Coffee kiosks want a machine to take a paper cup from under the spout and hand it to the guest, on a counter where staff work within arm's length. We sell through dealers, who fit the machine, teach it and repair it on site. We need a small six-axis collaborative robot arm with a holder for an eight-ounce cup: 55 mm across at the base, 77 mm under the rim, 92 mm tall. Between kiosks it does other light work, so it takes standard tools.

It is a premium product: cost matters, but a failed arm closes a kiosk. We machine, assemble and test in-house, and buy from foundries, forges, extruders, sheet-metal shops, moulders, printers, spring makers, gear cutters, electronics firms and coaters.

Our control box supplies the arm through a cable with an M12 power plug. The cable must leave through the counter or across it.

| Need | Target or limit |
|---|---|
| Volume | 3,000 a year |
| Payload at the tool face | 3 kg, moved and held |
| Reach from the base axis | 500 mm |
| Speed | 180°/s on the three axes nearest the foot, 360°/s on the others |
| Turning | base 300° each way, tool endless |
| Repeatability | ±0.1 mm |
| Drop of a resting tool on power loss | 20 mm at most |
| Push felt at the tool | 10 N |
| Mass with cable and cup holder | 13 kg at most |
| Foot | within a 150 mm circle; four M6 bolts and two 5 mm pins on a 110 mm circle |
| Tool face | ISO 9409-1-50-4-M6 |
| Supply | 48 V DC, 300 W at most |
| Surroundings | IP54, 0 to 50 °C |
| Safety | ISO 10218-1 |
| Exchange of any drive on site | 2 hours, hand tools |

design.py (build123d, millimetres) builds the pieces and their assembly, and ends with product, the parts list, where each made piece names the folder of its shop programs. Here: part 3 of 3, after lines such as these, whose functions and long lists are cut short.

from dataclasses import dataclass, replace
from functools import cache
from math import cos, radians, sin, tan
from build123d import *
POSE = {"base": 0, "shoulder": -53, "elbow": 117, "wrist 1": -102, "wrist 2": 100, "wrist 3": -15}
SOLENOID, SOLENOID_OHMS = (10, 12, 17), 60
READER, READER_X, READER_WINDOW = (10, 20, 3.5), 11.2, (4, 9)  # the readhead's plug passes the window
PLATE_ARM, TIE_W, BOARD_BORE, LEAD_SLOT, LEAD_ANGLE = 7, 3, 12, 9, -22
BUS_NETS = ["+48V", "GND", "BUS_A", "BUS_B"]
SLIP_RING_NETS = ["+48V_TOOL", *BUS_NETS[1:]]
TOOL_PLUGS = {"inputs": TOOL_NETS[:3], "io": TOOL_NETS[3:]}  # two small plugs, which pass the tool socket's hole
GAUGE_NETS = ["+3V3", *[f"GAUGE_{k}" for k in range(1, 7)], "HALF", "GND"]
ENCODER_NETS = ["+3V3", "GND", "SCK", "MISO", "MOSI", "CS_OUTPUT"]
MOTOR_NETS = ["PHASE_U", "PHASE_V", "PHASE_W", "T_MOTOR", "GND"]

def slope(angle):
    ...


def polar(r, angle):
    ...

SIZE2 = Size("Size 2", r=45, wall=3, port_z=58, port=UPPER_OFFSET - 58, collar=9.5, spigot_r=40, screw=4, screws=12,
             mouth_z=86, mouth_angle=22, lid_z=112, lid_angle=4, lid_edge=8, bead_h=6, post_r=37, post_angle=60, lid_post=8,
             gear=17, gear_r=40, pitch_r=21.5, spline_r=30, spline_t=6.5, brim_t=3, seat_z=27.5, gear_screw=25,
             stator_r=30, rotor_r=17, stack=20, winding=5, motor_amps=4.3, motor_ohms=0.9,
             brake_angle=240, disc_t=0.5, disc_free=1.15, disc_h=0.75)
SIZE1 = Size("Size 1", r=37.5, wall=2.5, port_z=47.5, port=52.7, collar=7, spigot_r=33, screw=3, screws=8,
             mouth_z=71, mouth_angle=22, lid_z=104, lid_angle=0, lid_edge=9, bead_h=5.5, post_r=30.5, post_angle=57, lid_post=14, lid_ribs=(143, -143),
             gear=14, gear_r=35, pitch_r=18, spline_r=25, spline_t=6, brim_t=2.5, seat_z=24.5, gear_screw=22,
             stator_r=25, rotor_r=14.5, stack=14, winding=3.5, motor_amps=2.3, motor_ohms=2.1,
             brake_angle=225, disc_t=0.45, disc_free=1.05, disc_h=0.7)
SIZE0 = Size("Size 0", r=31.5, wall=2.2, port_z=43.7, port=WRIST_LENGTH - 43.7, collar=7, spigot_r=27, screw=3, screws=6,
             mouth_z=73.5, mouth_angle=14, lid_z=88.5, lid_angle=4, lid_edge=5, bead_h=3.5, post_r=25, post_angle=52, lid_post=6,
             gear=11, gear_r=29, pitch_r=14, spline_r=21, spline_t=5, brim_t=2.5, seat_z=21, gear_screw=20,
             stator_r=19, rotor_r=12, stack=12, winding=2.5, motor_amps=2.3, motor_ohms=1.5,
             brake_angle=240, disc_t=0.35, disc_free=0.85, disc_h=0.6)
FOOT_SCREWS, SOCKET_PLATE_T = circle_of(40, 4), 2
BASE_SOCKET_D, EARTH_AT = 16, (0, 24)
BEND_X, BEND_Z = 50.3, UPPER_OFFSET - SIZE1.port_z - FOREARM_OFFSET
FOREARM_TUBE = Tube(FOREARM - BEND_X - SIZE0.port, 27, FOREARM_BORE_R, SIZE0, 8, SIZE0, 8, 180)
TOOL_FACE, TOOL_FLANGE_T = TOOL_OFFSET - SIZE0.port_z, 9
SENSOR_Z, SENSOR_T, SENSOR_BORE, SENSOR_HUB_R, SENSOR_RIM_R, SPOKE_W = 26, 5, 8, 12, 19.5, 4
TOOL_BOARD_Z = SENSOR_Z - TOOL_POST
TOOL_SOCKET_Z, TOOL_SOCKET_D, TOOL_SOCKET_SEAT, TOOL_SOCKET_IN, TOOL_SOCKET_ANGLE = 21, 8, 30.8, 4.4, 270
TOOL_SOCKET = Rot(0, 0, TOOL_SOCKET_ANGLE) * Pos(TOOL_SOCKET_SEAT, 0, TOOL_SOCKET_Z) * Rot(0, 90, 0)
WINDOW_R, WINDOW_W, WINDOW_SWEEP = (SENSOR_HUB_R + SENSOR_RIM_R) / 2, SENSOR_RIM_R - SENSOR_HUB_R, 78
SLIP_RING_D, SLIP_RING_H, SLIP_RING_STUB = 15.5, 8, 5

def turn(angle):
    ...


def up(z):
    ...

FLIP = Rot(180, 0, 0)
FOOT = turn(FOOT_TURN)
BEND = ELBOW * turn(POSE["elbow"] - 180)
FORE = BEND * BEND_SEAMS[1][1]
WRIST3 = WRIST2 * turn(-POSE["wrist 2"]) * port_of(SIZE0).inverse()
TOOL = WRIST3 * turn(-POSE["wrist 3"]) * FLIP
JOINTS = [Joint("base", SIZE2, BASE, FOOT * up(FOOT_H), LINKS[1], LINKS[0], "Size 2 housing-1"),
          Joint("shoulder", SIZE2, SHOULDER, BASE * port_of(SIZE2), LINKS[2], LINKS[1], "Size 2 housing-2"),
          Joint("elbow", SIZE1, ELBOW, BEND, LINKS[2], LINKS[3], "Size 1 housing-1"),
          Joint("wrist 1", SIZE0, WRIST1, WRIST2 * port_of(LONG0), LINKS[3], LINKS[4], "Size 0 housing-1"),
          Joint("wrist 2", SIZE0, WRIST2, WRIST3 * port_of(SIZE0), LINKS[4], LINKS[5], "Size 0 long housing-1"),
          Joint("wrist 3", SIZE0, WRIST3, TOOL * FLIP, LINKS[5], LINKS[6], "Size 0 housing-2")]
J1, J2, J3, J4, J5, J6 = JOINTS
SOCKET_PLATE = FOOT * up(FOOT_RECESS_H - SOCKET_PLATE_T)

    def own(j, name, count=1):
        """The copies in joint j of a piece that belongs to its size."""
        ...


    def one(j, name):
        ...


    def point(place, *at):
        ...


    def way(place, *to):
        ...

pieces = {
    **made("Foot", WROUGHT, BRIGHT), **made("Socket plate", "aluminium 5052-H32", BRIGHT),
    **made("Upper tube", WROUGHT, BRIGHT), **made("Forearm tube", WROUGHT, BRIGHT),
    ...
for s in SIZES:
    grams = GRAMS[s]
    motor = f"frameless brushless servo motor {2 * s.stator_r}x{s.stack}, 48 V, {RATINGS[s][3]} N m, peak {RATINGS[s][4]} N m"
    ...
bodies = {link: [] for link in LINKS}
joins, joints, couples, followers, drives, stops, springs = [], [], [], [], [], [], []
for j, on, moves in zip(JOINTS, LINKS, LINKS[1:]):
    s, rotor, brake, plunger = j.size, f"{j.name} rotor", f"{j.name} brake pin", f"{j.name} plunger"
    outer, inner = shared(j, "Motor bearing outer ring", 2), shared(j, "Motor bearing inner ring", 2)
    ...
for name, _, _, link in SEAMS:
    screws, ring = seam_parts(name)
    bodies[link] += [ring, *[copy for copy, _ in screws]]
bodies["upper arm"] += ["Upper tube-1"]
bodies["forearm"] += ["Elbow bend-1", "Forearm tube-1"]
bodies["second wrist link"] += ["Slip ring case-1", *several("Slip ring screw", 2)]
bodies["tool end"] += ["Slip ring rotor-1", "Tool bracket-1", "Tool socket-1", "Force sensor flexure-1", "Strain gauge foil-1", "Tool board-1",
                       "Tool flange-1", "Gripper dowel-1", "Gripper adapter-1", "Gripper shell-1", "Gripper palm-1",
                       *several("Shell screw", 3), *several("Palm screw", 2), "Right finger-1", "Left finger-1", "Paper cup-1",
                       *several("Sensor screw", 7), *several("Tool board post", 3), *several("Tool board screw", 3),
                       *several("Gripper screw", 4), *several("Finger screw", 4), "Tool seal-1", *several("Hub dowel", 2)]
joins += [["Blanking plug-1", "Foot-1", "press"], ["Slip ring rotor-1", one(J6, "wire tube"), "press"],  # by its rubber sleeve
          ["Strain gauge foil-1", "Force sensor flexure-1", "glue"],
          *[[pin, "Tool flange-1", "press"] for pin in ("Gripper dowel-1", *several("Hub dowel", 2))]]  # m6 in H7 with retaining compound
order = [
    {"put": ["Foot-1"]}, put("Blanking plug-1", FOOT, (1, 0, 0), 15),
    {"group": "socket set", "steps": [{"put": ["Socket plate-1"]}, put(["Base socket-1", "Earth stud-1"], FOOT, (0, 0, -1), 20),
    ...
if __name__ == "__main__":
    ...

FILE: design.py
    # Supply: 48 V from the control box, 2 A typical and 6 A at most, on the base socket. The box limits that current, takes the braking
    # energy on the arm's side of its contactor, and has the stop button, which ends its permit on the bus and cuts the 48 V.
    # Without that permit each monitor switches bridge and solenoid off, and the brake pin springs in. The same happens without
    # software under 41.6 V, which no motor's own voltage reaches: there each board's 12 V converter stops.
    # The 48 V and the RS-485 pair loop from board to board, all in 6 A plugs and wire, and reach the slip ring behind a 1.5 A fuse.
    # Each drive board makes 12 V and from it 3.3 V (controller, monitor and encoders, 130 mA); the monitor switches the gate drivers' 12 V (30 mA).
    # Its bridge feeds the motor on J3 (4.3 or 2.3 A by size), which also brings the winding's thermistor, by which the drive limits itself.
    # Its brake switch feeds the solenoid on J4 (0.8 A for 50 ms, one joint after the other, then 0.12 A).
    # Its SPI reads the output encoder on J5, for the joint's angle at power-up and as a check, and the motor sensor, for the fine angle.
    # The tool board, behind its own fuse, makes 24 V (tool socket on J2 and J4, 0.6 A) and 3.3 V (strain gauges on J3, 12 mA).
    SOCKET_REFS = {"port": "J1", "tube": "J2", "motor": "J3", "brake": "J4", "encoder": "J5"}
    TOOL_BOARD = TOOL * up(TOOL_BOARD_Z) * FLIP
    # Free lengths: socket to tie for the two bus sockets, and the leads of motor, brake and encoder
    CUTS = {SIZE2: dict(port=24, tube=27, motor=90, brake=23, encoder=30),
            SIZE1: dict(port=22, tube=24, motor=80, brake=19, encoder=25),
            SIZE0: dict(port=19, tube=20, motor=70, brake=19, encoder=22)}

    def plug(j, socket):
        return {"board": one(j, "drive board"), "ref": SOCKET_REFS[socket]}

    def tie(j, socket):
        """A cable tie through the slots in the end plate's arm next to a socket."""
        s, k = j.size, ("port", "tube").index(socket)
        place = j.at * turn(s.post_angles[k])
        return {"tie": one(j, "end plate"), "at": point(place, s.tie_r, 0, s.plate_top + 1.6), "along": way(place, 0, 1, 0)}

    def way_out(j, socket):
        """From the tie to where the wires leave the joint: down the wire tube, or past the board's flat into the side port."""
        s = j.size
        gap = (s.board_flat + s.r - s.wall) / 2 - 0.5
        corners = {"tube": [(-s.post_r / 2, -7, s.plate_top + 6), (-1, -2, s.plate_top + 5), (0, 0, s.plate_top - 3), (0, 0, s.floor_z), (0, 0, s.tube_z - 1)],
                   "port": [(gap - 1, 9, s.plate_top), (gap, 8, s.board_z), (gap + 1, 5, s.deck_z + 2)],
                   "motor": [(*polar(s.post_r - 5, -s.post_angle), s.plate_top + 4), (gap - 1, -9, s.plate_top), (gap, -8, s.board_z), (gap - 0.5, gap * slope(LEAD_ANGLE) + 1, s.deck_z)]}
        return [point(j.at, *at) for at in corners[socket]]

    def lead(copy, place, at, out, row, pitch, by="lead"):
        return {"on": copy, "by": by, "at": point(place, *at), "out": way(place, *out), "row": way(place, *row), "pitch": pitch}

    def wires(nets, kinds, amps):
        return [[net, f"a.{k + 1}", f"b.{k + 1}", kind, load] for k, (net, kind, load) in enumerate(zip(nets, kinds, amps))]

    def bus_wires(gauge, amps, nets=BUS_NETS):
        kinds = [f"AWG{size} PTFE flex {colour}" for size, colour in ((gauge, "red"), (gauge, "black"), (26, "white"), (26, "black"))]
        return wires(nets, kinds, [amps, amps, 0.05, 0.05])

    def fine_wires(nets, gauge, amps):
        return wires(nets, [f"AWG{gauge} PTFE {colour}" for colour in "white brown green yellow grey pink blue red black".split()], [amps] * len(nets))

    def harness(name, after, a, b, run, cores, **holds):
        cover = {"cover": "twisted"} if name.endswith("bus") else {}  # only the two bus wires are twisted
        return {"name": name, "after": after, "ends": {"a": a, "b": b}, "holds": holds, "runs": [{"via": ["a", *run, "b"], **cover}], "wires": cores}

    def bus_plug(j, socket):
        """A plug doesn't pass the wire tube: there the crimped contacts go into it after threading."""
        return plug(j, socket) | {"fitted_in_place": socket == "tube", "keyed": "both bus sockets carry the same nets"}

    harnesses = []
    for j in JOINTS:
        s, cuts, done = j.size, CUTS[j.size], own(j, "lid post", 3)[0]
        kinds = [*[f"AWG{20 if s is SIZE2 else 22} PTFE {colour}" for colour in ("yellow", "red", "blue")], "AWG26 PTFE white", "AWG26 PTFE black"]
        stator = lead(one(j, "stator"), j.at * turn(LEAD_ANGLE), (s.stator_r - 1.5, 0, s.lead_z), (1, 0, 0), (0, 1, 0), 1.5)
        solenoid = lead(one(j, "Brake solenoid"), j.at * s.brake_place, (-2, -SOLENOID[1] / 2, s.plate_z - 3), (0, -1, 0.5), (1, 0, 0), 1)
        reader = lead(one(j, "Output encoder reader"), j.at, (READER_X, 0, s.plate_z), (0, 0, 1), (0, -1, 0), 0.66)
        harnesses += [
            harness(f"{j.name} motor leads", one(j, "stator"), plug(j, "motor") | {"after": done}, stator, [cuts["motor"], *way_out(j, "motor")],
                    wires(MOTOR_NETS, kinds, [s.motor_amps] * 3 + [0.001] * 2)),
            harness(f"{j.name} brake leads", done, plug(j, "brake"), solenoid, [cuts["brake"], point(j.at * s.brake_place, -5, -10, s.plate_top + 3)],
                    wires(["+48V", "BRAKE"], ["AWG28 PTFE red", "AWG28 PTFE black"], [0.12] * 2)),
            harness(f"{j.name} encoder leads", done, plug(j, "encoder"), reader,
                    [cuts["encoder"], point(j.at, (READER_X + s.encoder_socket[0]) / 2, 0, s.plate_top + 5)], fine_wires(ENCODER_NETS, 32, 0.03))]
    # Each bus is tied untwisted with its joint in the middle of its range.
    for (j, out), (k, into), length, amps in (((J1, "port"), (J2, "tube"), 238, 4), ((J2, "port"), (J3, "port"), 302, 3),
                                              ((J3, "tube"), (J4, "port"), 405, 2.5), ((J4, "tube"), (J5, "port"), 186, 2),
                                              ((J5, "tube"), (J6, "port"), 168, 1.5)):
        bend = [point(BEND, 2, 0, -25), point(BEND, 18, 0, 2 - BEND_Z), point(FORE, 0, 0, 0), point(FORE, 0, 0, FOREARM_TUBE.length)] if j is J3 else []
        run = [CUTS[j.size][out], "near", length, *way_out(j, out), *bend, *way_out(k, into)[::-1], "far", CUTS[k.size][into]]
        harnesses.append(harness(f"{j.name} to {k.name} bus", f"@{k.name} joint", bus_plug(j, out), bus_plug(k, into), run, bus_wires(20, amps),
                                 near=tie(j, out), far=tie(k, into)))
    harnesses += [
        harness("foot bus", "@base joint", bus_plug(J1, "tube"), lead("Base socket-1", SOCKET_PLATE, (0, 0, 10), (0, 0, 1), (1, 0, 0), 2),
                [CUTS[SIZE2]["tube"], "post", 200, *way_out(J1, "tube"), point(FOOT, 4, 0, 68)], bus_wires(20, 5), post=tie(J1, "tube")),
        harness("earth lead", "Base socket nut-1", lead("Base socket-1", SOCKET_PLATE, (0, 4, 10), (0, 0, 1), (1, 0, 0), 2),
                {"on": "Earth stud-1", "by": "ring M3", "at": point(SOCKET_PLATE, *EARTH_AT, SOCKET_PLATE_T), "out": way(FOOT, 1, 0, 0)},
                [60, point(SOCKET_PLATE, 10, 6, 22), point(SOCKET_PLATE, 21, 16, 10)], wires(["PE"], ["AWG20 PTFE green-yellow"], [0])),
        harness("slip ring leads", own(J6, "lid post", 3)[0], plug(J6, "tube"),
                lead("Slip ring case-1", WRIST3 * turn(200), (SLIP_RING_D / 2, 0, SIZE0.plate_top + 5), (1, 0, 0), (0, -1, 0), 1),
                [27, point(WRIST3, -16, 2, SIZE0.plate_top + 5)], bus_wires(24, 0.7, SLIP_RING_NETS)),
        harness("tool bus", "@wrist 3 joint", {"board": "Tool board-1", "ref": "J1", "fitted_in_place": True},
                lead("Slip ring rotor-1", J6.out, (0, 0, SIZE0.plate_top - SLIP_RING_STUB), (0, 0, -1), (1, 0, 0), 1),
                [140, *[point(TOOL_BOARD, *at) for at in ((10, -14, 7), (14, -3, 9), (5, 1, 9), (0, 0, 15))]], bus_wires(24, 0.7)),
        *[harness(f"tool {name} leads", "Tool socket-1", {"board": "Tool board-1", "ref": ref},
                  lead("Tool socket-1", TOOL * TOOL_SOCKET, (0, y, -TOOL_SOCKET_IN), (0, 0, -1), (0, -1, 0), 0.8), [23],
                  fine_wires(TOOL_PLUGS[name], 28, amps)) for name, ref, y, amps in (("io", "J2", -1.6, 0.6), ("inputs", "J4", 2.4, 0.01))],
        harness("strain gauge leads", "Tool socket-1", {"board": "Tool board-1", "ref": "J3"},
                lead("Strain gauge foil-1", TOOL, (1.5, -WINDOW_R - 0.5, SENSOR_Z - 0.7), (1, 0, 0), (0, 1, 0), 0.72),
                [55, point(TOOL_BOARD, 11, 19.5, -1), point(TOOL_BOARD, 13, 13, 5)], fine_wires(GAUGE_NETS, 30, 0.01))]

    product = {
        "name": "Six-axis collaborative robot arm with a cup holder",
        "yearly": 3000,
        "pieces": pieces, "bodies": bodies, "joins": joins, "joints": joints, "couples": couples, "drives": drives,
        "followers": followers, "stops": stops, "springs": springs, "harnesses": harnesses, "order": order,
        "tools": [{"on": "Tool flange-1", "at": point(TOOL, 0, 0, TOOL_FACE), "payload_kg": 3}],
        "stands": False, "mounted": ["Foot-1"],
        "show": [
            {"move": {"shoulder": 2, "elbow": -14, "wrist 1": 50, "wrist 3": -POSE["wrist 3"]}, "seconds": 1},
            {"move": {"shoulder": -38, "elbow": 6, "wrist 1": 70, "wrist 2": 35}, "seconds": 1},
            {"move": {"base": -110, "wrist 2": -30}, "seconds": 1.4},
            {"move": {"shoulder": 24, "elbow": -58, "wrist 1": 72, "wrist 2": 0}, "seconds": 1.2},
            {"move": {"base": -50, "shoulder": -30, "elbow": -30, "wrist 1": 98, "wrist 3": 55}, "seconds": 1.2},
            {"move": {j.name: 0 for j in JOINTS}, "seconds": 1.4}],
        "spec": {"grams": 11400,
                 "volts": 48, "watts": 300, "ip": 54, "celsius": [0, 50],
                 "mates": [["Tool flange-1", "PCD 50"], ["Foot-1", "PCD 110"]]},
    }
